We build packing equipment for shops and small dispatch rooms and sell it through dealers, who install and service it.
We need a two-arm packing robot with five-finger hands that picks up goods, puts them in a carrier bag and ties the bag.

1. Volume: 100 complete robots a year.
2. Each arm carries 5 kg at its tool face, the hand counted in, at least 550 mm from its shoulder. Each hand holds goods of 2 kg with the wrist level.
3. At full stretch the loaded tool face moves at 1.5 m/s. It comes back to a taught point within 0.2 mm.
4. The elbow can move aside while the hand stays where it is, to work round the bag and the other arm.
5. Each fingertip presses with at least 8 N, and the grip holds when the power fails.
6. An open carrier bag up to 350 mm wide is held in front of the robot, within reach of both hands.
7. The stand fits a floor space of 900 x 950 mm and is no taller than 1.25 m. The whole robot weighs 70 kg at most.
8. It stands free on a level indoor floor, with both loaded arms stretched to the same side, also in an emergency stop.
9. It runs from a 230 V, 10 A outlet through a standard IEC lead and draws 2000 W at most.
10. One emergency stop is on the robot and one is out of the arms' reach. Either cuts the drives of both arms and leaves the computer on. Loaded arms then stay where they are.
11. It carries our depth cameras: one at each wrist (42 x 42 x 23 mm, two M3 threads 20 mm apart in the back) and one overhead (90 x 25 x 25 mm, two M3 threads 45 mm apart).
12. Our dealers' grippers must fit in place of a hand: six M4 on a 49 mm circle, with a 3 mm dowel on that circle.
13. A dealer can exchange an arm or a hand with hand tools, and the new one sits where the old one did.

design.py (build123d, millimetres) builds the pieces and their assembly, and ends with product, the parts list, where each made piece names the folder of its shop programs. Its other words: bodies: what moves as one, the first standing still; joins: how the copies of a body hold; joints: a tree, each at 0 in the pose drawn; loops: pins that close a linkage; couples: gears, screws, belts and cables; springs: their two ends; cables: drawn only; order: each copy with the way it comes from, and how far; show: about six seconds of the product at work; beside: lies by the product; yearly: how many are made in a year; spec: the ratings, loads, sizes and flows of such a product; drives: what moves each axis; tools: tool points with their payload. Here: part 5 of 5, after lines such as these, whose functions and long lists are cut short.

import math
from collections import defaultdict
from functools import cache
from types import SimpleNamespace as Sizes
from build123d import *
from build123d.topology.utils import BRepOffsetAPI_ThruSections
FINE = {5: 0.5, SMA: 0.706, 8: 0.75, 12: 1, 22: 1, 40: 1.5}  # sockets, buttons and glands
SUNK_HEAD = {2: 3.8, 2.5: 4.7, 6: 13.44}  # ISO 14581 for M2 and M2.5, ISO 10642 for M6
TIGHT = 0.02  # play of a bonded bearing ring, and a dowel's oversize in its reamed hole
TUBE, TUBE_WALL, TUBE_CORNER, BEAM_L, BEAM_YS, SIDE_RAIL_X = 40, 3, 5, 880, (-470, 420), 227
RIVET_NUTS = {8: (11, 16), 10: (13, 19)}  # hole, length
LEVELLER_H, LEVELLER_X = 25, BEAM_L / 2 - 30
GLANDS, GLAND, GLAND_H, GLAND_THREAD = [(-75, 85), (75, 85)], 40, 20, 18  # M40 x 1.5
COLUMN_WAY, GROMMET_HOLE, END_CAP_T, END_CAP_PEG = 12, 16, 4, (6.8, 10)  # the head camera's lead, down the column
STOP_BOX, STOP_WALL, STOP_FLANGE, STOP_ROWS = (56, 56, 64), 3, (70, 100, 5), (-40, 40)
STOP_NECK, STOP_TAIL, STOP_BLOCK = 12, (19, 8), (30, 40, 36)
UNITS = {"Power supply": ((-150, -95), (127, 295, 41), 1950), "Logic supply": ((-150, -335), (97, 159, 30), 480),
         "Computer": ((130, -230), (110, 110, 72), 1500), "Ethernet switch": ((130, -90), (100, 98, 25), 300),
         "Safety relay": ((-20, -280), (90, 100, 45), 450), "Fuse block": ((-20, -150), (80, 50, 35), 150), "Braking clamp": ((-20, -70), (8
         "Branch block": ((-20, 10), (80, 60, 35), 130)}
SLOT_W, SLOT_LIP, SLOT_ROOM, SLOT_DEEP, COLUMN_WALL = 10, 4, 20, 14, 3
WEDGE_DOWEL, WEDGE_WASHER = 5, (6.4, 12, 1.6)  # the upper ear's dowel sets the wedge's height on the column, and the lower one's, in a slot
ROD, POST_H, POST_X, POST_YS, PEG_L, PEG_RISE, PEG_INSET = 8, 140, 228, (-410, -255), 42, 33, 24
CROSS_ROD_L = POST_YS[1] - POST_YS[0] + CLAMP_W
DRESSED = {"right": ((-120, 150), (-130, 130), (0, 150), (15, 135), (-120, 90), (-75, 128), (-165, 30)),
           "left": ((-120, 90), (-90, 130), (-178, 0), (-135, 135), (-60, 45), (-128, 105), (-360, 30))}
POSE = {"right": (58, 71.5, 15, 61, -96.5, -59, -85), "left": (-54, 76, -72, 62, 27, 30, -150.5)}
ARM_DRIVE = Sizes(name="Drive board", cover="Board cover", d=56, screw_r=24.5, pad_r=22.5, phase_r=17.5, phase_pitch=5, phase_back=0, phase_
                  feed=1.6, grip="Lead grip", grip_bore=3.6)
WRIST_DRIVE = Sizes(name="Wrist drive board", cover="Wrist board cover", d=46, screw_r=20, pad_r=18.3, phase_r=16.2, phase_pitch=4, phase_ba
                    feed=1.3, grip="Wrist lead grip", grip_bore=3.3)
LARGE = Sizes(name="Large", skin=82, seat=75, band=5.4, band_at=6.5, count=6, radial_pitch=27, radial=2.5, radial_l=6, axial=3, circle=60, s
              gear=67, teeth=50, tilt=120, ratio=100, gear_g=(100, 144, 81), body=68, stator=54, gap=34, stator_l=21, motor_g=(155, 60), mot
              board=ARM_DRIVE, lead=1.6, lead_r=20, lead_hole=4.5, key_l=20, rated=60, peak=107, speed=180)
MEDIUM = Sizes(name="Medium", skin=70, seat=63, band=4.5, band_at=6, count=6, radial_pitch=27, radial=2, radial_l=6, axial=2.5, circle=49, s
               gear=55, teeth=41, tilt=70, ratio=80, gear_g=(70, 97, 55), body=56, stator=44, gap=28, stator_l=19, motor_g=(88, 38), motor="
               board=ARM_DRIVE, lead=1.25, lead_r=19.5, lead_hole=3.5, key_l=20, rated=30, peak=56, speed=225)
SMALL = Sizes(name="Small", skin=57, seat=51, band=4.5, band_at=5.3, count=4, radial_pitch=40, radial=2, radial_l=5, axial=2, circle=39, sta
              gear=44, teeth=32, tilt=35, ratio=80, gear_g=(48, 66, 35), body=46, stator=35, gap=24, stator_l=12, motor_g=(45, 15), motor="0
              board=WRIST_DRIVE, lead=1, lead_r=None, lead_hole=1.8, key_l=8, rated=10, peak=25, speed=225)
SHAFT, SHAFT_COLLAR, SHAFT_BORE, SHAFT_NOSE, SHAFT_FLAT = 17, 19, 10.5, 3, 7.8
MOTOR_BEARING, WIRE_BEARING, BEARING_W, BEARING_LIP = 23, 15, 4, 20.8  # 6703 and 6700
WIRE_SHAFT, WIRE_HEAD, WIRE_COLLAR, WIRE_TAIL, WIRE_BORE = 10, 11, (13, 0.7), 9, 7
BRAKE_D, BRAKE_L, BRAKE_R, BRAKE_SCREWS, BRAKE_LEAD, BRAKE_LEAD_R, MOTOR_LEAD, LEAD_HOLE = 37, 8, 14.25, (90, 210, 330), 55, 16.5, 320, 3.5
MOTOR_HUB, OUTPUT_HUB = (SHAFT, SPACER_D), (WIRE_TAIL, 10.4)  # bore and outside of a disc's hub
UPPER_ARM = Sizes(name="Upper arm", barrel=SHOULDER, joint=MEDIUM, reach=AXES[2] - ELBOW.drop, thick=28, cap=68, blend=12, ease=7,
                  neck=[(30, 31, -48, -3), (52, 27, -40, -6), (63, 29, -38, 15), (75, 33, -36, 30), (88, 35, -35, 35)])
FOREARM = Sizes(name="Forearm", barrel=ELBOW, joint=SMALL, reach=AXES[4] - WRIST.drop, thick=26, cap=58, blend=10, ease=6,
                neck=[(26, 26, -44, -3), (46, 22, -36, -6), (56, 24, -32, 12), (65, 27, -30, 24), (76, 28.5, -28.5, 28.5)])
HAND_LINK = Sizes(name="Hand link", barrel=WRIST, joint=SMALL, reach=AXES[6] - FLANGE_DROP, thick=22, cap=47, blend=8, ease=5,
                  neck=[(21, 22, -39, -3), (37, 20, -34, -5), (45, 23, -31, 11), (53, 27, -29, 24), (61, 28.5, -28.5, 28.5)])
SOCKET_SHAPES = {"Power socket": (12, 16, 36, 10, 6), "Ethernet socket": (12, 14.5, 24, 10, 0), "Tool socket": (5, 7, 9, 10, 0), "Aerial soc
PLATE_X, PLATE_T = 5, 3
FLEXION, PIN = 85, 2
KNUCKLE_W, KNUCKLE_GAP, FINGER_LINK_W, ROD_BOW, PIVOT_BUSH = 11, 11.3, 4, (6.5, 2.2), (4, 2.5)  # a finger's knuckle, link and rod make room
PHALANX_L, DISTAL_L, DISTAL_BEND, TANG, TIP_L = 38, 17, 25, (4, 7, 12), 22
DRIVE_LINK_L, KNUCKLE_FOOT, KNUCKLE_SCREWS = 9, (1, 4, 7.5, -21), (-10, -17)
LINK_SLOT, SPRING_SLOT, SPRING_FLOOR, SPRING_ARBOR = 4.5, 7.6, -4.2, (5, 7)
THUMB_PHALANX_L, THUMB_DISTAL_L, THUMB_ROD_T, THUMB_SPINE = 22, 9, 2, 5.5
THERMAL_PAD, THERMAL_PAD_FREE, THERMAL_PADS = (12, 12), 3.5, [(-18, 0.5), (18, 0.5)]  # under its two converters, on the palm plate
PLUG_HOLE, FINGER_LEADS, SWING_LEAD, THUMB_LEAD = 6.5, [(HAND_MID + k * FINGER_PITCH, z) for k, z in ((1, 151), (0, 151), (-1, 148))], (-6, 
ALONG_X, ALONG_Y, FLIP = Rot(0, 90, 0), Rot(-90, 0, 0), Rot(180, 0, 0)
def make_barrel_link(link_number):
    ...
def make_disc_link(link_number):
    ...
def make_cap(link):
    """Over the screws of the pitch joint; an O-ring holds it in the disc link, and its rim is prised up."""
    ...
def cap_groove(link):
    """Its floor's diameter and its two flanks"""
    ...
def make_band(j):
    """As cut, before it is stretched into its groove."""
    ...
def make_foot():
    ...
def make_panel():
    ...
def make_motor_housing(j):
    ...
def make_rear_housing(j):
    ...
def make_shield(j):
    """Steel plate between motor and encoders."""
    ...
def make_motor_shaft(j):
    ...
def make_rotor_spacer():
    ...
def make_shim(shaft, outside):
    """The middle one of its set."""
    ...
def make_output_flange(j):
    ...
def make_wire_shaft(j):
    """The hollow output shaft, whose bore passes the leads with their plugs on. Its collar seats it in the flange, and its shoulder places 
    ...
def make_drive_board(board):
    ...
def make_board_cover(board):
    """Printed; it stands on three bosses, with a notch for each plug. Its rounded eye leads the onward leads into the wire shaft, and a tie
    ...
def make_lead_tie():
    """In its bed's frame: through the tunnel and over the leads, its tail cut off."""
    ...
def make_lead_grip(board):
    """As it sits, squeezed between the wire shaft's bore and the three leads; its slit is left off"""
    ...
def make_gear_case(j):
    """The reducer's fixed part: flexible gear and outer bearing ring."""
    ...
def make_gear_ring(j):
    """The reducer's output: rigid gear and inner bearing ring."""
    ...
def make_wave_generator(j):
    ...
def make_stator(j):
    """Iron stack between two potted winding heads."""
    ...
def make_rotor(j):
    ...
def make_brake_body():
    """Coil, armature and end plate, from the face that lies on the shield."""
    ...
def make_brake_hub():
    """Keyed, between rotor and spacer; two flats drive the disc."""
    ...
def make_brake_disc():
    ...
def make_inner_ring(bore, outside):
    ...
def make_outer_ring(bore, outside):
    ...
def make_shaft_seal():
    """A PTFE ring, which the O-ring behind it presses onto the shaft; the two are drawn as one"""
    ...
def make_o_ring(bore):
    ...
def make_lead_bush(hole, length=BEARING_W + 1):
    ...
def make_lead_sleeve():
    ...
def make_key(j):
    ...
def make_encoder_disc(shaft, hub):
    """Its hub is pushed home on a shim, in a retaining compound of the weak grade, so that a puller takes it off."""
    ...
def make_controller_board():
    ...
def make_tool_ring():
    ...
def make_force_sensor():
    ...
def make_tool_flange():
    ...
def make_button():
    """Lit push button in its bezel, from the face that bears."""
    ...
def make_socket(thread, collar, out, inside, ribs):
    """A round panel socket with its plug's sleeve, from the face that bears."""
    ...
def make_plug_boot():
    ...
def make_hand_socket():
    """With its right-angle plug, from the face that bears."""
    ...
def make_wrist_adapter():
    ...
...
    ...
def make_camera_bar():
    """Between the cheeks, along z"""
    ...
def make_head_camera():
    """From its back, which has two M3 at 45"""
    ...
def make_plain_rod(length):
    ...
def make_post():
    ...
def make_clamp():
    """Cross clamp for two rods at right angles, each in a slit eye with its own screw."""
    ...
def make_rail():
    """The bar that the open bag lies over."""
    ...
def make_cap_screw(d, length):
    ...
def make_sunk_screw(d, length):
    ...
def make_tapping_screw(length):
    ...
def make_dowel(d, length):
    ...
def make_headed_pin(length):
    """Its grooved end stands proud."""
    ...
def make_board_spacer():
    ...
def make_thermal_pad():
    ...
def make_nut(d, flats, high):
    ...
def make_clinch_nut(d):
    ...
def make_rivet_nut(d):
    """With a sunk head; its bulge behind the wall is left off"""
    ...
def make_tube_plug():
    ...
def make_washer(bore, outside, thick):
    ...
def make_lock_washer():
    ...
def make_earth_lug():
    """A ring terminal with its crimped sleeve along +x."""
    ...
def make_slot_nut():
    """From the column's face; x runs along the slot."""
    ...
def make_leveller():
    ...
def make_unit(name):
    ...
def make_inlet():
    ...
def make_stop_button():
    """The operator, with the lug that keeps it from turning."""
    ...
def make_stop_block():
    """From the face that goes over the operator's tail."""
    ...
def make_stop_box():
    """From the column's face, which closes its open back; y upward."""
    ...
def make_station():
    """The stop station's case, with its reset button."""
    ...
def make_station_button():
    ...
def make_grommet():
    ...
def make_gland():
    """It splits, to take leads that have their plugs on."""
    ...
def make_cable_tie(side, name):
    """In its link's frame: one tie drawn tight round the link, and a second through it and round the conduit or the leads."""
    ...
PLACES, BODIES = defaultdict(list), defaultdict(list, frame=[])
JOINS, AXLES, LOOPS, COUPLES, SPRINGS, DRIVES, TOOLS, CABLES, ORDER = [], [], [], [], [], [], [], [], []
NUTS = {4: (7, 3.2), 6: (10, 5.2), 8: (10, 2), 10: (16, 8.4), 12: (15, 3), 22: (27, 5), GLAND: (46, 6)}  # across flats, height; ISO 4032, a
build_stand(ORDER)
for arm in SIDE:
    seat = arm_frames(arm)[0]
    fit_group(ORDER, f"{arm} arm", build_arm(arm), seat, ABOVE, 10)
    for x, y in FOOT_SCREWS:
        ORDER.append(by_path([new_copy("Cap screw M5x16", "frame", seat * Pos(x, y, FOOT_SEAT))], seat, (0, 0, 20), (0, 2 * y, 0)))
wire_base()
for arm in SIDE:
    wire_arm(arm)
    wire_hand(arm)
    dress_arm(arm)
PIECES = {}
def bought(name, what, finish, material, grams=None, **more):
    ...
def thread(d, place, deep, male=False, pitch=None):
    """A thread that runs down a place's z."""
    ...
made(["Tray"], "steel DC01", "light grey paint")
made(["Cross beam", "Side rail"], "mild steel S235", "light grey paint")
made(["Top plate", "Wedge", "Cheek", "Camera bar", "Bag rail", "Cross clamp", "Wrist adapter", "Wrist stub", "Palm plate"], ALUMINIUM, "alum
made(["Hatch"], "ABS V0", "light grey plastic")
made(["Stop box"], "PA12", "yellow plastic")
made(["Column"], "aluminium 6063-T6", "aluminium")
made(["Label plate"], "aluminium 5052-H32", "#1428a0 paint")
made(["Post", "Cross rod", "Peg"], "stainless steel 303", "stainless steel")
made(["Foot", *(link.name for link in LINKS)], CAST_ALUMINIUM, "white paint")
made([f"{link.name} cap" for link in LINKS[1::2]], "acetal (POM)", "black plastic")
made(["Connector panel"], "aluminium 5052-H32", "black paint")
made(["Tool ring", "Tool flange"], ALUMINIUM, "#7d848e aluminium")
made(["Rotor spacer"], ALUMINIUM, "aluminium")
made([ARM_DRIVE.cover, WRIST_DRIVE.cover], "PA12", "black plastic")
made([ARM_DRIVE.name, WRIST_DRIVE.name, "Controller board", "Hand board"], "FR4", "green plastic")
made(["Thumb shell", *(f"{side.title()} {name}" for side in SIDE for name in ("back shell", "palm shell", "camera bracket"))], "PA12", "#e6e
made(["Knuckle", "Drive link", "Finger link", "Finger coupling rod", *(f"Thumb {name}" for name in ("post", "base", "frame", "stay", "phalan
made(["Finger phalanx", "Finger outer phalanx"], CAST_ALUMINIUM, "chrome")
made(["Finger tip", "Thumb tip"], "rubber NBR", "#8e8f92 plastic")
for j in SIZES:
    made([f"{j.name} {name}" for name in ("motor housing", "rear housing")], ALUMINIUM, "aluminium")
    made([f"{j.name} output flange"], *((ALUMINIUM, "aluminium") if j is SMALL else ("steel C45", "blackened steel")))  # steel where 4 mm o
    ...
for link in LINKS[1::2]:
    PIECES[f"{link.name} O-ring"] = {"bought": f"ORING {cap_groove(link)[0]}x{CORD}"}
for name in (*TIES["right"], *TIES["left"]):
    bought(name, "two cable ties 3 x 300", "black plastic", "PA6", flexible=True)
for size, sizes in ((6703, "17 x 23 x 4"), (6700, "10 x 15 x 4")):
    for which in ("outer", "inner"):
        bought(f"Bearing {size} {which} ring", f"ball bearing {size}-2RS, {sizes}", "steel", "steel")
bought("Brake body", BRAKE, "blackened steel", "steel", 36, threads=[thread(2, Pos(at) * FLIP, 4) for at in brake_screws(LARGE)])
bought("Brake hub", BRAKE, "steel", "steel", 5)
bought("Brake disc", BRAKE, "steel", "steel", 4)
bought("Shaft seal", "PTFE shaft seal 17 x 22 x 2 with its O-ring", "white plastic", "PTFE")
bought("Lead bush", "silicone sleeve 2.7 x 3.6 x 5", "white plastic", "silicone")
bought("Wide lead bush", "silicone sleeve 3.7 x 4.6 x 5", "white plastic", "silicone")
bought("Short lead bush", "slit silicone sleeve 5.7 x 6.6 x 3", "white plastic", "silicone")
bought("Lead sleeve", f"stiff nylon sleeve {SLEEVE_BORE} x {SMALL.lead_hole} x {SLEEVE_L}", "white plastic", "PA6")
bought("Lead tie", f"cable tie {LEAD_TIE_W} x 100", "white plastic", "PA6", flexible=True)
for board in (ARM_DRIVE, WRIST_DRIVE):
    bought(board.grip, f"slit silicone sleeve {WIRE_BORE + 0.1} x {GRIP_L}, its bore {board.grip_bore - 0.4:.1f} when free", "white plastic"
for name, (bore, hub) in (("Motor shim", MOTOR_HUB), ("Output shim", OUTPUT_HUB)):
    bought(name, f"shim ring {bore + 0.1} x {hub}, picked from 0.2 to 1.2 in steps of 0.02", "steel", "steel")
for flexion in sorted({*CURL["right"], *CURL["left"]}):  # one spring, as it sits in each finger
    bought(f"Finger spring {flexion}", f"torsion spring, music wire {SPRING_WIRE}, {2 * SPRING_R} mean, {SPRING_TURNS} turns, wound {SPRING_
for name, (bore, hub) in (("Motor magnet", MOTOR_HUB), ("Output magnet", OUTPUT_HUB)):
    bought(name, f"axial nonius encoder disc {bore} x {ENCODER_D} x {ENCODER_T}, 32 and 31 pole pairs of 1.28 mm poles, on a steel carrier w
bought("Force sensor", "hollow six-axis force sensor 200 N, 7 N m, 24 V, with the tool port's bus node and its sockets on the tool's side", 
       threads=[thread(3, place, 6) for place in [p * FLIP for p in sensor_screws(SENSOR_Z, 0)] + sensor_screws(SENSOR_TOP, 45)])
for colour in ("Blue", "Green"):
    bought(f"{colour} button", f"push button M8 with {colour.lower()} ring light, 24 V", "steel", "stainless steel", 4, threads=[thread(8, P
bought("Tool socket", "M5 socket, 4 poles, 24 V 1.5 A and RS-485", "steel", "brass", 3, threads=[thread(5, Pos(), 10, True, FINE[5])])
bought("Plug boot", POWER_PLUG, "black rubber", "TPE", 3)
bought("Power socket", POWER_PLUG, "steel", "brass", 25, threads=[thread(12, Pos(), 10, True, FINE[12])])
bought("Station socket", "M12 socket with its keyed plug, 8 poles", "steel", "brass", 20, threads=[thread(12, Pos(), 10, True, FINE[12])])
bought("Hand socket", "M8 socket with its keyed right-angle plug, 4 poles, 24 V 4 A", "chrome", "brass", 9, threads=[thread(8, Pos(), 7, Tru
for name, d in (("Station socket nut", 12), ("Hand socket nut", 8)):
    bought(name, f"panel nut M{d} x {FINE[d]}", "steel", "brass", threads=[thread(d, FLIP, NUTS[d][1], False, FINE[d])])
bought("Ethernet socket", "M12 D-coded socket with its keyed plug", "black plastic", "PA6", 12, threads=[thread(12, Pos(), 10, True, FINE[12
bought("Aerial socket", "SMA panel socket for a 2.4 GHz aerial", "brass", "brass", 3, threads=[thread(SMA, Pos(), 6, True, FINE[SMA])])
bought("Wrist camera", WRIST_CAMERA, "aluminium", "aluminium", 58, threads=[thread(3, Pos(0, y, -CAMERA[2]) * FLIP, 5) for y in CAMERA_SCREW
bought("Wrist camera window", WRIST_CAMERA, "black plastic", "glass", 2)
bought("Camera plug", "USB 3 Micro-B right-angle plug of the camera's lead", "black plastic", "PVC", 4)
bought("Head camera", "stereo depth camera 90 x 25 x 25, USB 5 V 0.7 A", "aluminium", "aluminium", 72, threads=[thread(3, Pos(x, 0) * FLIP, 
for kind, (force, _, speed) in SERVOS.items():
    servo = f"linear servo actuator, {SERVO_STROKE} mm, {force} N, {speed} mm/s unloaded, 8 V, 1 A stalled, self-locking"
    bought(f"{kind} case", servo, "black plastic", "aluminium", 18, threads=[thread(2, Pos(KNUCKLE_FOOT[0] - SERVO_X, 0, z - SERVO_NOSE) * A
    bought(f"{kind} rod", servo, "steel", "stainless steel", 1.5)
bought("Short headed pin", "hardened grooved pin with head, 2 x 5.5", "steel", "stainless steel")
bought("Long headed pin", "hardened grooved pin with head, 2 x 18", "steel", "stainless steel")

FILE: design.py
bought("Spring arbor", f"spacer sleeve {PIN + 0.2} x {SPRING_ARBOR[0]} x {SPRING_ARBOR[1]}", "white plastic", "PA6")
bought("Pivot bush", f"oiled sintered bush {PIN} x {PIVOT_BUSH[0]} x {PIVOT_BUSH[1]}", "brass", "bronze")
bought("Board spacer", "spacer sleeve 2.2 x 4 x 3", "white plastic", "PA6")
bought("Thermal pad", f"soft self-adhesive thermal pad {THERMAL_PAD[0]} x {THERMAL_PAD[1]} x {THERMAL_PAD_FREE}, 5 W/mK, insulating", "grey rubber", "silicone")
for name, what in (("Power supply", "power supply 230 V to 24 V 80 A, 2000 W, with fan"), ("Logic supply", "power supply 230 V to 24 V 6.5 A, 150 W"),
                   ("Computer", "embedded computer 24 V 60 W with USB hub, two RS-485 ports and 24 V inputs"),
                   ("Ethernet switch", "Ethernet switch, 5 ports, 24 V 3 W"), ("Safety relay", "two-channel safety relay with two contactors 24 V 80 A in series, precharge and two stop outputs of 3 A"),
                   ("Fuse block", "fuse block 24 V with two rails: 50 A slow; 5 A, 3 A, 1 A"), ("Braking clamp", "braking clamp 27 V 30 A with its 0.9 ohm resistor, 100 W for long and 800 W for a second"),
                   ("Branch block", "fuse block 24 V: 2 x 15 A, 2 x 3 A, with through terminals for RS-485 and the stop channels")):
    bought(name, what, "grey paint", "aluminium", UNITS[name][2], threads=[thread(4, Pos(x, y) * FLIP, 6) for x, y in unit_screws(name)])
bought("Mains inlet", "IEC 60320 C14 snap-in inlet with switch and fuse, 250 V 10 A", "black plastic", "PA6", 30)
bought("Stop button", "latching emergency stop operator, 22 mm, for panels of 1 to 6 mm", "red plastic", "PA6", 30, threads=[thread(22, Pos(0, 0, -STOP_WALL), STOP_NECK - STOP_WALL, True, FINE[22])])
bought("Stop contact block", "contact block on its carrier, two positive-break contacts", "black plastic", "PA6", 25)
STOP_STATION = "wall-mounted control station with two-channel emergency stop and reset button, on a 3 m lead"
bought("Stop station", STOP_STATION, "yellow plastic", "ABS", 220)
bought("Station button", STOP_STATION, "red plastic", "PA6", 30)
bought("Stop button nut", "ring nut M22 x 1", "black plastic", "PA6", threads=[thread(22, FLIP, NUTS[22][1], False, FINE[22])])
bought("Lock washer", "DIN 6798 A toothed lock washer 4.3", "zinc steel", "steel")
bought("Earth lug", "DIN 46234 ring terminal 4 x 1.5", "steel", "copper")
bought("Grommet", f"grommet {COLUMN_WAY} x {GROMMET_HOLE}", "black rubber", "rubber")
bought("Cable gland", "split cable gland M40 x 1.5 with strain relief, insert 7 + 6 + 6 + 4", "black plastic", "PA6", 35, threads=[thread(GLAND, Pos(), GLAND_THREAD, True, FINE[GLAND])])
bought("Cable gland nut", "split lock nut M40 x 1.5", "black plastic", "PA6", threads=[thread(GLAND, FLIP, NUTS[GLAND][1], False, FINE[GLAND])])
bought("End cap", "end cap for profile 100 x 100, with a cable bush", "black plastic", "PA6")
bought("Leveller", "levelling foot M10, 50 across, with a rubber pad", "black plastic", "PA6", 45, threads=[thread(10, Pos(0, 0, LEVELLER_H + 16), LEVELLER_H + 5, True)])
bought("Slot nut", "slot nut M6 with spring ball, slot 10", "zinc steel", "steel", threads=[thread(6, Pos(0, 0, -1), 2 * SLOT_LIP - 1.2)])
bought("Tube plug", f"plug for square tube {TUBE} x {TUBE_WALL}", "black plastic", "HDPE")
for d, (_, long) in RIVET_NUTS.items():
    bought(f"Rivet nut M{d}", f"knurled rivet nut M{d} with sunk head", "zinc steel", "steel", threads=[thread(d, Pos(), long)])
PIECES.update({name: {"bought": size} for name, size in (("Clinch nut", "CLINCH M4"), ("Clinch nut M6", "CLINCH M6"), ("Tapping screw", "TAPPING 2.2x13"))})
for name in PLACES:
    kind, _, size = name.rpartition(" ")
    if standard := {"Cap screw": "ISO4762", "Nut": "ISO4032", "Washer": "ISO7089"}.get(kind) or (name.startswith("Sunk screw M6") and "ISO10642"):
        PIECES[name] = {"bought": f"{standard} {size}", "finish": "zinc steel"}
    elif kind == "Pin":
        bought(name, f"hardened dowel pin {size}, {TIGHT} oversize", "steel", "stainless steel 420")
    elif kind == "Sunk screw":
        d, length = map(float, size[1:].split("x"))
        neck = (SUNK_HEAD[d] - d) / 2
        bought(name, f"ISO 14581 countersunk screw {size}, 10.9", "blackened steel", "steel", threads=[thread(d, Pos(0, 0, -neck), length - neck, True)])

def pose(**arms):
    move = {}
    for side, (*angles, grip) in arms.items():
        move.update({f"{side} J{k + 1}": min(max(angle, low), high) - drawn for k, (angle, drawn, (low, high)) in enumerate(zip(angles, POSE[side], DRESSED[side]))})
        for axle in AXLES:
            if axle["type"] == "slide" and axle["name"].startswith(side):
                low, high = axle["range"]
                move[axle["name"]] = round(high * (0.5 - grip) if "swing" in axle["name"] else low + grip * (high - low), 2)
    return move


if __name__ == "__main__":
    assembly = Compound(children=[
        *[place * piece for piece in [make_cross_beam()] for place in PLACES["Cross beam"]],  # Cross beam
        *[place * piece for piece in [make_side_rail()] for place in PLACES["Side rail"]],  # Side rail
        *[place * piece for piece in [make_rivet_nut(8)] for place in PLACES["Rivet nut M8"]],  # Rivet nut M8
        *[place * piece for piece in [make_rivet_nut(10)] for place in PLACES["Rivet nut M10"]],  # Rivet nut M10
        *[place * piece for piece in [make_tube_plug()] for place in PLACES["Tube plug"]],  # Tube plug
        *[place * piece for piece in [make_tray()] for place in PLACES["Tray"]],  # Tray
        *[place * piece for piece in [make_clinch_nut(4)] for place in PLACES["Clinch nut"]],  # Clinch nut
        *[place * piece for piece in [make_clinch_nut(6)] for place in PLACES["Clinch nut M6"]],  # Clinch nut M6
        *[place * piece for piece in [make_leveller()] for place in PLACES["Leveller"]],  # Leveller
        *[place * piece for piece in [make_unit("Power supply")] for place in PLACES["Power supply"]],  # Power supply
        *[place * piece for piece in [make_unit("Logic supply")] for place in PLACES["Logic supply"]],  # Logic supply
        *[place * piece for piece in [make_unit("Computer")] for place in PLACES["Computer"]],  # Computer
        *[place * piece for piece in [make_unit("Ethernet switch")] for place in PLACES["Ethernet switch"]],  # Ethernet switch
        *[place * piece for piece in [make_unit("Safety relay")] for place in PLACES["Safety relay"]],  # Safety relay
        *[place * piece for piece in [make_unit("Fuse block")] for place in PLACES["Fuse block"]],  # Fuse block
        *[place * piece for piece in [make_unit("Braking clamp")] for place in PLACES["Braking clamp"]],  # Braking clamp
        *[place * piece for piece in [make_unit("Branch block")] for place in PLACES["Branch block"]],  # Branch block
        *[place * piece for piece in [make_lock_washer()] for place in PLACES["Lock washer"]],  # Lock washer
        *[place * piece for piece in [make_earth_lug()] for place in PLACES["Earth lug"]],  # Earth lug
        *[place * piece for piece in [make_inlet()] for place in PLACES["Mains inlet"]],  # Mains inlet
        *[place * piece for piece in [make_top_plate()] for place in PLACES["Top plate"]],  # Top plate
        *[place * piece for piece in [make_grommet()] for place in PLACES["Grommet"]],  # Grommet
        *[place * piece for piece in [make_column()] for place in PLACES["Column"]],  # Column
        *[place * piece for piece in [make_rail()] for place in PLACES["Bag rail"]],  # Bag rail
        *[place * piece for piece in [make_plain_rod(CROSS_ROD_L)] for place in PLACES["Cross rod"]],  # Cross rod
        *[place * piece for piece in [make_post()] for place in PLACES["Post"]],  # Post
        *[place * piece for piece in [make_clamp()] for place in PLACES["Cross clamp"]],  # Cross clamp
        *[place * piece for piece in [make_plain_rod(PEG_L)] for place in PLACES["Peg"]],  # Peg
        *[place * piece for piece in [make_gland()] for place in PLACES["Cable gland"]],  # Cable gland
        *[place * piece for piece in [make_nut(GLAND, *NUTS[GLAND])] for place in PLACES["Cable gland nut"]],  # Cable gland nut
        *[place * piece for piece in [make_button()] for place in PLACES["Blue button"]],  # Blue button
        *[place * piece for piece in [make_stop_button()] for place in PLACES["Stop button"]],  # Stop button
        *[place * piece for piece in [make_nut(22, *NUTS[22])] for place in PLACES["Stop button nut"]],  # Stop button nut
        *[place * piece for piece in [make_stop_block()] for place in PLACES["Stop contact block"]],  # Stop contact block
        *[place * piece for piece in [make_stop_box()] for place in PLACES["Stop box"]],  # Stop box
        *[place * piece for piece in [make_socket(*SOCKET_SHAPES["Station socket"])] for place in PLACES["Station socket"]],  # Station socket
        *[place * piece for piece in [make_nut(12, *NUTS[12])] for place in PLACES["Station socket nut"]],  # Station socket nut
        *[place * piece for piece in [make_station()] for place in PLACES["Stop station"]],  # Stop station
        *[place * piece for piece in [make_station_button()] for place in PLACES["Station button"]],  # Station button
        *[place * piece for piece in [make_hatch()] for place in PLACES["Hatch"]],  # Hatch
        *[place * piece for piece in [make_label()] for place in PLACES["Label plate"]],  # Label plate
        *[place * piece for piece in [make_slot_nut()] for place in PLACES["Slot nut"]],  # Slot nut
        *[place * piece for piece in [make_wedge()] for place in PLACES["Wedge"]],  # Wedge
        *[place * piece for piece in [make_washer(*WEDGE_WASHER)] for place in PLACES["Washer M6"]],  # Washer M6
        *[place * piece for piece in [make_cheek()] for place in PLACES["Cheek"]],  # Cheek
        *[place * piece for piece in [make_end_cap()] for place in PLACES["End cap"]],  # End cap
        *[place * piece for piece in [make_camera_bar()] for place in PLACES["Camera bar"]],  # Camera bar
        *[place * piece for piece in [make_head_camera()] for place in PLACES["Head camera"]],  # Head camera
        *[place * piece for piece in [make_foot()] for place in PLACES["Foot"]],  # Foot
        *[place * piece for piece in [make_controller_board()] for place in PLACES["Controller board"]],  # Controller board
        *[place * piece for piece in [make_panel()] for place in PLACES["Connector panel"]],  # Connector panel
        *[place * piece for piece in [make_socket(*SOCKET_SHAPES["Power socket"])] for place in PLACES["Power socket"]],  # Power socket
        *[place * piece for piece in [make_plug_boot()] for place in PLACES["Plug boot"]],  # Plug boot
        *[place * piece for piece in [make_socket(*SOCKET_SHAPES["Ethernet socket"])] for place in PLACES["Ethernet socket"]],  # Ethernet socket
        *[place * piece for piece in [make_socket(*SOCKET_SHAPES["Aerial socket"])] for place in PLACES["Aerial socket"]],  # Aerial socket
        *[place * piece for piece in [make_motor_housing(LARGE)] for place in PLACES["Large motor housing"]],  # Large motor housing
        *[place * piece for piece in [make_shaft_seal()] for place in PLACES["Shaft seal"]],  # Shaft seal
        *[place * piece for piece in [make_outer_ring(SHAFT, MOTOR_BEARING)] for place in PLACES["Bearing 6703 outer ring"]],  # Bearing 6703 outer ring
        *[place * piece for piece in [make_inner_ring(SHAFT, MOTOR_BEARING)] for place in PLACES["Bearing 6703 inner ring"]],  # Bearing 6703 inner ring
        *[place * piece for piece in [make_stator(LARGE)] for place in PLACES["Large stator"]],  # Large stator
        *[place * piece for piece in [make_motor_shaft(LARGE)] for place in PLACES["Large motor shaft"]],  # Large motor shaft
        *[place * piece for piece in [make_key(LARGE)] for place in PLACES["Large key"]],  # Large key
        *[place * piece for piece in [make_rotor(LARGE)] for place in PLACES["Large rotor"]],  # Large rotor
        *[place * piece for piece in [make_brake_body()] for place in PLACES["Brake body"]],  # Brake body
        *[place * piece for piece in [make_brake_hub()] for place in PLACES["Brake hub"]],  # Brake hub
        *[place * piece for piece in [make_brake_disc()] for place in PLACES["Brake disc"]],  # Brake disc
        *[place * piece for piece in [make_rotor_spacer()] for place in PLACES["Rotor spacer"]],  # Rotor spacer
        *[place * piece for piece in [make_shim(*MOTOR_HUB)] for place in PLACES["Motor shim"]],  # Motor shim
        *[place * piece for piece in [make_shim(*OUTPUT_HUB)] for place in PLACES["Output shim"]],  # Output shim
        *[place * piece for piece in [make_rear_housing(LARGE)] for place in PLACES["Large rear housing"]],  # Large rear housing
        *[place * piece for piece in [make_lead_bush(LEAD_HOLE)] for place in PLACES["Lead bush"]],  # Lead bush
        *[place * piece for piece in [make_lead_bush(LARGE.lead_hole)] for place in PLACES["Wide lead bush"]],  # Wide lead bush
        *[place * piece for piece in [make_lead_sleeve()] for place in PLACES["Lead sleeve"]],  # Lead sleeve
        *[place * piece for piece in [make_shield(LARGE)] for place in PLACES["Large shield"]],  # Large shield
        *[place * piece for piece in [make_gear_case(LARGE)] for place in PLACES["Large gear case"]],  # Large gear case
        *[place * piece for piece in [make_gear_ring(LARGE)] for place in PLACES["Large gear ring"]],  # Large gear ring
        *[place * piece for piece in [make_wave_generator(LARGE)] for place in PLACES["Large wave generator"]],  # Large wave generator
        *[place * piece for piece in [make_o_ring(LARGE.teeth + 1)] for place in PLACES["Large O-ring"]],  # Large O-ring
        *[place * piece for piece in [make_outer_ring(WIRE_SHAFT, WIRE_BEARING)] for place in PLACES["Bearing 6700 outer ring"]],  # Bearing 6700 outer ring
        *[place * piece for piece in [make_inner_ring(WIRE_SHAFT, WIRE_BEARING)] for place in PLACES["Bearing 6700 inner ring"]],  # Bearing 6700 inner ring
        *[place * piece for piece in [make_output_flange(LARGE)] for place in PLACES["Large output flange"]],  # Large output flange
        *[place * piece for piece in [make_wire_shaft(LARGE)] for place in PLACES["Large wire shaft"]],  # Large wire shaft
        *[place * piece for piece in [make_encoder_disc(*MOTOR_HUB)] for place in PLACES["Motor magnet"]],  # Motor magnet
        *[place * piece for piece in [make_encoder_disc(*OUTPUT_HUB)] for place in PLACES["Output magnet"]],  # Output magnet
        *[place * piece for piece in [make_drive_board(ARM_DRIVE)] for place in PLACES["Drive board"]],  # Drive board
        *[place * piece for piece in [make_drive_board(WRIST_DRIVE)] for place in PLACES["Wrist drive board"]],  # Wrist drive board
        *[place * piece for piece in [make_board_cover(ARM_DRIVE)] for place in PLACES["Board cover"]],  # Board cover
        *[place * piece for piece in [make_board_cover(WRIST_DRIVE)] for place in PLACES["Wrist board cover"]],  # Wrist board cover
        *[place * piece for piece in [make_lead_tie()] for place in PLACES["Lead tie"]],  # Lead tie
        *[place * piece for piece in [make_lead_grip(ARM_DRIVE)] for place in PLACES["Lead grip"]],  # Lead grip
        *[place * piece for piece in [make_lead_grip(WRIST_DRIVE)] for place in PLACES["Wrist lead grip"]],  # Wrist lead grip
        *[place * piece for piece in [make_band(LARGE)] for place in PLACES["Large band"]],  # Large band
        *[place * piece for piece in [make_barrel_link(1)] for place in PLACES["Shoulder"]],  # Shoulder
        *[place * piece for piece in [make_disc_link(2)] for place in PLACES["Upper arm"]],  # Upper arm
        *[place * piece for piece in [make_cap(UPPER_ARM)] for place in PLACES["Upper arm cap"]],  # Upper arm cap
        *[place * piece for piece in [make_o_ring(cap_groove(UPPER_ARM)[0])] for place in PLACES["Upper arm O-ring"]],  # Upper arm O-ring
        *[place * piece for piece in [make_motor_housing(MEDIUM)] for place in PLACES["Medium motor housing"]],  # Medium motor housing
        *[place * piece for piece in [make_stator(MEDIUM)] for place in PLACES["Medium stator"]],  # Medium stator
        *[place * piece for piece in [make_motor_shaft(MEDIUM)] for place in PLACES["Medium motor shaft"]],  # Medium motor shaft
        *[place * piece for piece in [make_key(MEDIUM)] for place in PLACES["Medium key"]],  # Medium key
        *[place * piece for piece in [make_rotor(MEDIUM)] for place in PLACES["Medium rotor"]],  # Medium rotor
        *[place * piece for piece in [make_rear_housing(MEDIUM)] for place in PLACES["Medium rear housing"]],  # Medium rear housing
        *[place * piece for piece in [make_shield(MEDIUM)] for place in PLACES["Medium shield"]],  # Medium shield
        *[place * piece for piece in [make_gear_case(MEDIUM)] for place in PLACES["Medium gear case"]],  # Medium gear case
        *[place * piece for piece in [make_gear_ring(MEDIUM)] for place in PLACES["Medium gear ring"]],  # Medium gear ring
        *[place * piece for piece in [make_wave_generator(MEDIUM)] for place in PLACES["Medium wave generator"]],  # Medium wave generator
        *[place * piece for piece in [make_o_ring(MEDIUM.teeth + 1)] for place in PLACES["Medium O-ring"]],  # Medium O-ring
        *[place * piece for piece in [make_output_flange(MEDIUM)] for place in PLACES["Medium output flange"]],  # Medium output flange
        *[place * piece for piece in [make_wire_shaft(MEDIUM)] for place in PLACES["Medium wire shaft"]],  # Medium wire shaft
        *[place * piece for piece in [make_band(MEDIUM)] for place in PLACES["Medium band"]],  # Medium band
        *[place * piece for piece in [make_barrel_link(3)] for place in PLACES["Elbow"]],  # Elbow
        *[place * piece for piece in [make_disc_link(4)] for place in PLACES["Forearm"]],  # Forearm
        *[place * piece for piece in [make_cap(FOREARM)] for place in PLACES["Forearm cap"]],  # Forearm cap
        *[place * piece for piece in [make_o_ring(cap_groove(FOREARM)[0])] for place in PLACES["Forearm O-ring"]],  # Forearm O-ring
        *[place * piece for piece in [make_motor_housing(SMALL)] for place in PLACES["Small motor housing"]],  # Small motor housing
        *[place * piece for piece in [make_stator(SMALL)] for place in PLACES["Small stator"]],  # Small stator
        *[place * piece for piece in [make_motor_shaft(SMALL)] for place in PLACES["Small motor shaft"]],  # Small motor shaft
        *[place * piece for piece in [make_key(SMALL)] for place in PLACES["Small key"]],  # Small key
        *[place * piece for piece in [make_rotor(SMALL)] for place in PLACES["Small rotor"]],  # Small rotor
        *[place * piece for piece in [make_rear_housing(SMALL)] for place in PLACES["Small rear housing"]],  # Small rear housing
        *[place * piece for piece in [make_shield(SMALL)] for place in PLACES["Small shield"]],  # Small shield
        *[place * piece for piece in [make_gear_case(SMALL)] for place in PLACES["Small gear case"]],  # Small gear case
        *[place * piece for piece in [make_gear_ring(SMALL)] for place in PLACES["Small gear ring"]],  # Small gear ring
        *[place * piece for piece in [make_wave_generator(SMALL)] for place in PLACES["Small wave generator"]],  # Small wave generator
        *[place * piece for piece in [make_o_ring(SMALL.teeth + 1)] for place in PLACES["Small O-ring"]],  # Small O-ring
        *[place * piece for piece in [make_output_flange(SMALL)] for place in PLACES["Small output flange"]],  # Small output flange
        *[place * piece for piece in [make_wire_shaft(SMALL)] for place in PLACES["Small wire shaft"]],  # Small wire shaft
        *[place * piece for piece in [make_band(SMALL)] for place in PLACES["Small band"]],  # Small band
        *[place * piece for piece in [make_barrel_link(5)] for place in PLACES["Wrist"]],  # Wrist
        *[place * piece for piece in [make_disc_link(6)] for place in PLACES["Hand link"]],  # Hand link
        *[place * piece for piece in [make_cap(HAND_LINK)] for place in PLACES["Hand link cap"]],  # Hand link cap
        *[place * piece for piece in [make_o_ring(cap_groove(HAND_LINK)[0])] for place in PLACES["Hand link O-ring"]],  # Hand link O-ring
        *[place * piece for piece in [make_tool_ring()] for place in PLACES["Tool ring"]],  # Tool ring
        *[place * piece for piece in [make_force_sensor()] for place in PLACES["Force sensor"]],  # Force sensor
        *[place * piece for piece in [make_tool_flange()] for place in PLACES["Tool flange"]],  # Tool flange
        *[place * piece for piece in [make_button()] for place in PLACES["Green button"]],  # Green button
        *[place * piece for piece in [make_socket(*SOCKET_SHAPES["Tool socket"])] for place in PLACES["Tool socket"]],  # Tool socket
        *[place * piece for piece in [make_wrist_adapter()] for place in PLACES["Wrist adapter"]],  # Wrist adapter
        *[place * piece for piece in [make_camera_bracket("right")] for place in PLACES["Right camera bracket"]],  # Right camera bracket
        *[place * piece for piece in [make_camera()] for place in PLACES["Wrist camera"]],  # Wrist camera
        *[place * piece for piece in [make_camera_window()] for place in PLACES["Wrist camera window"]],  # Wrist camera window
        *[place * piece for piece in [make_camera_plug()] for place in PLACES["Camera plug"]],  # Camera plug
        *[place * piece for piece in [make_wrist_stub()] for place in PLACES["Wrist stub"]],  # Wrist stub
        *[place * piece for piece in [make_palm_plate()] for place in PLACES["Palm plate"]],  # Palm plate
        *[place * piece for piece in [make_lead_bush(PLUG_HOLE, PLATE_T)] for place in PLACES["Short lead bush"]],  # Short lead bush
        *[place * piece for piece in [make_thumb_base()] for place in PLACES["Thumb base"]],  # Thumb base
        *[place * piece for piece in [make_thumb_post()] for place in PLACES["Thumb post"]],  # Thumb post
        *[place * piece for piece in [make_thumb_frame()] for place in PLACES["Thumb frame"]],  # Thumb frame
        *[place * piece for piece in [make_distal(THUMB_DISTAL_L)] for place in PLACES["Thumb outer phalanx"]],  # Thumb outer phalanx
        *[place * piece for piece in [make_tip("thumb")] for place in PLACES["Thumb tip"]],  # Thumb tip
        *[place * piece for piece in [make_rod(rod_length(THUMB_PHALANX_L))] for place in PLACES["Thumb coupling rod"]],  # Thumb coupling rod
        *[place * piece for piece in [make_phalanx(THUMB_PHALANX_L)] for place in PLACES["Thumb phalanx"]],  # Thumb phalanx
        *[place * piece for piece in [make_servo_case()] for place in PLACES["Thumb servo case"]],  # Thumb servo case
        *[place * piece for piece in [make_servo_rod()] for place in PLACES["Thumb servo rod"]],  # Thumb servo rod
        *[place * piece for piece in [make_rod(DRIVE_LINK_L)] for place in PLACES["Drive link"]],  # Drive link
        *[place * piece for piece in [make_rod(THUMB_ROD_L, THUMB_ROD_T)] for place in PLACES["Thumb stay"]],  # Thumb stay
        *[place * piece for piece in [make_headed_pin(5.5)] for place in PLACES["Short headed pin"]],  # Short headed pin
        *[place * piece for piece in [make_thumb_shell()] for place in PLACES["Thumb shell"]],  # Thumb shell
        *[place * piece for piece in [make_headed_pin(18)] for place in PLACES["Long headed pin"]],  # Long headed pin
        *[place * piece for piece in [make_servo_case()] for place in PLACES["Servo case"]],  # Servo case
        *[place * piece for piece in [make_servo_rod()] for place in PLACES["Servo rod"]],  # Servo rod
        *[place * piece for piece in [make_hand_shell("right", back=False)] for place in PLACES["Right palm shell"]],  # Right palm shell
        *[place * piece for piece in [make_knuckle()] for place in PLACES["Knuckle"]],  # Knuckle
        *[place * piece for piece in [make_spring_arbor()] for place in PLACES["Spring arbor"]],  # Spring arbor
        *[place * piece for piece in [make_finger_spring(44)] for place in PLACES["Finger spring 44"]],  # Finger spring 44
        *[place * piece for piece in [make_finger_spring(48)] for place in PLACES["Finger spring 48"]],  # Finger spring 48
        *[place * piece for piece in [make_finger_spring(70)] for place in PLACES["Finger spring 70"]],  # Finger spring 70
        *[place * piece for piece in [make_finger_spring(82)] for place in PLACES["Finger spring 82"]],  # Finger spring 82
        *[place * piece for piece in [make_finger_spring(84)] for place in PLACES["Finger spring 84"]],  # Finger spring 84
        *[place * piece for piece in [make_finger_link()] for place in PLACES["Finger link"]],  # Finger link
        *[place * piece for piece in [make_distal(DISTAL_L)] for place in PLACES["Finger outer phalanx"]],  # Finger outer phalanx
        *[place * piece for piece in [make_pivot_bush()] for place in PLACES["Pivot bush"]],  # Pivot bush
        *[place * piece for piece in [make_tip("finger")] for place in PLACES["Finger tip"]],  # Finger tip
        *[place * piece for piece in [make_finger_rod()] for place in PLACES["Finger coupling rod"]],  # Finger coupling rod
        *[place * piece for piece in [make_phalanx(PHALANX_L)] for place in PLACES["Finger phalanx"]],  # Finger phalanx
        *[place * piece for piece in [make_board_spacer()] for place in PLACES["Board spacer"]],  # Board spacer
        *[place * piece for piece in [make_thermal_pad()] for place in PLACES["Thermal pad"]],  # Thermal pad
        *[place * piece for piece in [make_hand_board()] for place in PLACES["Hand board"]],  # Hand board
        *[place * piece for piece in [make_hand_shell("right", back=True)] for place in PLACES["Right back shell"]],  # Right back shell
        *[place * piece for piece in [make_hand_socket()] for place in PLACES["Hand socket"]],  # Hand socket
        *[place * piece for piece in [make_nut(8, *NUTS[8])] for place in PLACES["Hand socket nut"]],  # Hand socket nut
        *[place * piece for piece in [make_cable_tie("right", "Large cable tie")] for place in PLACES["Large cable tie"]],  # Large cable tie
        *[place * piece for piece in [make_cable_tie("right", "Medium cable tie")] for place in PLACES["Medium cable tie"]],  # Medium cable tie
        *[place * piece for piece in [make_cable_tie("right", "Neck cable tie")] for place in PLACES["Neck cable tie"]],  # Neck cable tie
        *[place * piece for piece in [make_camera_bracket("left")] for place in PLACES["Left camera bracket"]],  # Left camera bracket
        *[place * piece for piece in [make_hand_shell("left", back=False)] for place in PLACES["Left palm shell"]],  # Left palm shell
        *[place * piece for piece in [make_hand_shell("left", back=True)] for place in PLACES["Left back shell"]],  # Left back shell
        *[place * piece for piece in [make_cable_tie("left", "Foot cable tie")] for place in PLACES["Foot cable tie"]],  # Foot cable tie
        *[place * piece for piece in [make_cable_tie("left", "Elbow cable tie")] for place in PLACES["Elbow cable tie"]],  # Elbow cable tie
        *[place * piece for piece in [make_cable_tie("left", "Forearm cable tie")] for place in PLACES["Forearm cable tie"]],  # Forearm cable tie
        *[place * piece for piece in [make_cable_tie("left", "Small cable tie")] for place in PLACES["Small cable tie"]],  # Small cable tie
        *[place * piece for piece in [make_cap_screw(2, 6)] for place in PLACES["Cap screw M2x6"]],  # Cap screw M2x6
        *[place * piece for piece in [make_cap_screw(2, 8)] for place in PLACES["Cap screw M2x8"]],  # Cap screw M2x8
        *[place * piece for piece in [make_cap_screw(2, 10)] for place in PLACES["Cap screw M2x10"]],  # Cap screw M2x10
        *[place * piece for piece in [make_cap_screw(2, 12)] for place in PLACES["Cap screw M2x12"]],  # Cap screw M2x12
        *[place * piece for piece in [make_cap_screw(2, 30)] for place in PLACES["Cap screw M2x30"]],  # Cap screw M2x30
        *[place * piece for piece in [make_cap_screw(2.5, 6)] for place in PLACES["Cap screw M2.5x6"]],  # Cap screw M2.5x6
        *[place * piece for piece in [make_cap_screw(2.5, 8)] for place in PLACES["Cap screw M2.5x8"]],  # Cap screw M2.5x8
        *[place * piece for piece in [make_cap_screw(2.5, 12)] for place in PLACES["Cap screw M2.5x12"]],  # Cap screw M2.5x12
        *[place * piece for piece in [make_cap_screw(2.5, 45)] for place in PLACES["Cap screw M2.5x45"]],  # Cap screw M2.5x45
        *[place * piece for piece in [make_cap_screw(3, 6)] for place in PLACES["Cap screw M3x6"]],  # Cap screw M3x6
        *[place * piece for piece in [make_cap_screw(3, 8)] for place in PLACES["Cap screw M3x8"]],  # Cap screw M3x8
        *[place * piece for piece in [make_cap_screw(3, 12)] for place in PLACES["Cap screw M3x12"]],  # Cap screw M3x12
        *[place * piece for piece in [make_cap_screw(3, 14)] for place in PLACES["Cap screw M3x14"]],  # Cap screw M3x14
        *[place * piece for piece in [make_cap_screw(3, 50)] for place in PLACES["Cap screw M3x50"]],  # Cap screw M3x50
        *[place * piece for piece in [make_cap_screw(4, 6)] for place in PLACES["Cap screw M4x6"]],  # Cap screw M4x6
        *[place * piece for piece in [make_cap_screw(4, 8)] for place in PLACES["Cap screw M4x8"]],  # Cap screw M4x8
        *[place * piece for piece in [make_cap_screw(4, 10)] for place in PLACES["Cap screw M4x10"]],  # Cap screw M4x10
        *[place * piece for piece in [make_cap_screw(4, 14)] for place in PLACES["Cap screw M4x14"]],  # Cap screw M4x14
        *[place * piece for piece in [make_cap_screw(4, 16)] for place in PLACES["Cap screw M4x16"]],  # Cap screw M4x16
        *[place * piece for piece in [make_cap_screw(4, 20)] for place in PLACES["Cap screw M4x20"]],  # Cap screw M4x20
        *[place * piece for piece in [make_cap_screw(5, 16)] for place in PLACES["Cap screw M5x16"]],  # Cap screw M5x16
        *[place * piece for piece in [make_cap_screw(6, 16)] for place in PLACES["Cap screw M6x16"]],  # Cap screw M6x16
        *[place * piece for piece in [make_cap_screw(6, 20)] for place in PLACES["Cap screw M6x20"]],  # Cap screw M6x20
        *[place * piece for piece in [make_cap_screw(8, 16)] for place in PLACES["Cap screw M8x16"]],  # Cap screw M8x16
        *[place * piece for piece in [make_cap_screw(8, 30)] for place in PLACES["Cap screw M8x30"]],  # Cap screw M8x30
        *[place * piece for piece in [make_nut(4, *NUTS[4])] for place in PLACES["Nut M4"]],  # Nut M4
        *[place * piece for piece in [make_nut(6, *NUTS[6])] for place in PLACES["Nut M6"]],  # Nut M6
        *[place * piece for piece in [make_nut(10, *NUTS[10])] for place in PLACES["Nut M10"]],  # Nut M10
        *[place * piece for piece in [make_dowel(2, 4)] for place in PLACES["Pin 2x4"]],  # Pin 2x4
        *[place * piece for piece in [make_dowel(2, 6)] for place in PLACES["Pin 2x6"]],  # Pin 2x6
        *[place * piece for piece in [make_dowel(2, 8)] for place in PLACES["Pin 2x8"]],  # Pin 2x8
        *[place * piece for piece in [make_dowel(2, 10)] for place in PLACES["Pin 2x10"]],  # Pin 2x10
        *[place * piece for piece in [make_dowel(2, 12)] for place in PLACES["Pin 2x12"]],  # Pin 2x12
        *[place * piece for piece in [make_dowel(2, 16)] for place in PLACES["Pin 2x16"]],  # Pin 2x16
        *[place * piece for piece in [make_dowel(2.5, 8)] for place in PLACES["Pin 2.5x8"]],  # Pin 2.5x8
        *[place * piece for piece in [make_dowel(2.5, 12)] for place in PLACES["Pin 2.5x12"]],  # Pin 2.5x12
        *[place * piece for piece in [make_dowel(3, 8)] for place in PLACES["Pin 3x8"]],  # Pin 3x8
        *[place * piece for piece in [make_dowel(3, 12)] for place in PLACES["Pin 3x12"]],  # Pin 3x12
        *[place * piece for piece in [make_dowel(3, 28)] for place in PLACES["Pin 3x28"]],  # Pin 3x28
        *[place * piece for piece in [make_dowel(4, 10)] for place in PLACES["Pin 4x10"]],  # Pin 4x10
        *[place * piece for piece in [make_dowel(5, 8)] for place in PLACES["Pin 5x8"]],  # Pin 5x8
        *[place * piece for piece in [make_sunk_screw(2, 5)] for place in PLACES["Sunk screw M2x5"]],  # Sunk screw M2x5
        *[place * piece for piece in [make_sunk_screw(2, 6)] for place in PLACES["Sunk screw M2x6"]],  # Sunk screw M2x6
        *[place * piece for piece in [make_sunk_screw(2.5, 6)] for place in PLACES["Sunk screw M2.5x6"]],  # Sunk screw M2.5x6
        *[place * piece for piece in [make_sunk_screw(6, 16)] for place in PLACES["Sunk screw M6x16"]],  # Sunk screw M6x16
        *[place * piece for piece in [make_sunk_screw(6, 20)] for place in PLACES["Sunk screw M6x20"]],  # Sunk screw M6x20
        *[place * piece for piece in [make_tapping_screw(13)] for place in PLACES["Tapping screw"]],  # Tapping screw
    ])

product = {
    "name": "Two-arm packing robot with five-finger hands",
    "yearly": 100,

    "pieces": PIECES,
    "bodies": dict(BODIES),
    "joins": JOINS,
    "joints": AXLES,
    "loops": LOOPS,
    "couples": COUPLES,
    "springs": SPRINGS,
    "drives": DRIVES,
    "tools": TOOLS,  # each arm's own rating at its tool face, which includes the hand. With the wrist level it leaves 2 kg in the fingers, which ask 8 N m of J6
    "beside": ["Stop station-1", "Station button-1"],
    # Mains, 230 V 10 A: inlet with switch and fuse -> both supplies, which draw 8.5 A at the most; its earth pin -> its own stud in the tray. A second stud -> the top plate, and through the column's screws to the arms.
    # Drives, 24 V 80 A: power supply -> 50 A fuse -> contactors. Both arms and both hands ask 36 A for long, and 66 A for a second.
    # Logic, 24 V 6.5 A, joined to that rail only at minus: logic supply -> fuse block -> computer (2.5 A), Ethernet switch (0.2 A), and the safety relay with its coils and stop channels (2 A).
    # 24 V switched: contactors -> branch block, with the braking clamp on its bar -> 15 A to each arm and 3 A to each hand. The controller keeps an arm to 15 A, and to 30 A for a second.
    # The supply takes nothing back, so the clamp takes it all: 430 W as both arms lower their load at full speed, and 700 W, or 26 A, as they brake.
    # Stop: the station's button and the one on the column, in series -> safety relay, which only the station's reset closes again; its state -> computer. It opens the contactors and both stop channels.
    # The channels run through the branch block, each power lead and the bus to every joint: A feeds the brake's coil or the shorting relay's, B enables the gate driver. So a motor that feeds back keeps neither alive.
    # Arm: power socket -> controller board -> red and black cores from drive board to drive board -> force sensor -> buttons and tool socket. The blue bus (CAN, stop A and B) runs beside them.
    # Each drive board: three half bridges with a shunt each -> motor lead (11, 7 or 2.5 A; 20, 13 or 6 A at the peak); an encoder chip on each side; a crystal for the CAN bus.
    # J1 to J4: a low-side switch -> brake lead. J5 to J7 have no disc brake: a relay's resting contacts short the windings, so a loaded wrist sinks slowly when the power goes.
    # J7's board keeps its count of turns in flash; if the flange has moved more than a quarter turn while it was dead, the arm asks to be shown its zero.
    # Computer -> Ethernet switch -> each foot's Ethernet socket -> controller board. The aerial socket's lead ends on that board too.
    # Hand: the computer's two RS-485 ports -> blue lead -> branch block, where each joins its 24 V -> black lead in the conduit -> hand socket -> hand board -> two rails of 8 V 3 A -> six servos of 1 A, with their own drivers and sensors.
    # Cameras, 5 V from the computer's USB: a purple lead in each conduit, a black one down the column.
    "cables": CABLES,
    "order": ORDER,
    "show": [{"move": pose(right=(24, 83, 22, 44, -105, -46, -80, 0), left=(-10, 78, -66, 57, 22, 34, -172, 0)), "seconds": 1.6},
             {"move": pose(right=(52, 95, 12, 35, -100, -55, -85, 0.4), left=(-45, 90, -60, 50, 25, 35, -160, 0.4)), "seconds": 1.4},
             {"move": pose(right=(55, 55, 25, 70, -80, -45, -60, 0.4), left=(-50, 60, -80, 65, 40, 20, -120, 0.4)), "seconds": 1.4},
             {"move": {axle["name"]: 0 for axle in AXLES if "range" in axle}, "seconds": 1.6}],
    "spec": {"grams": 66000, "volts": 230, "watts": 2000},  # two arms of 7.9 kg and two hands of 0.54 kg; stand, supply and computer are an estimate
}
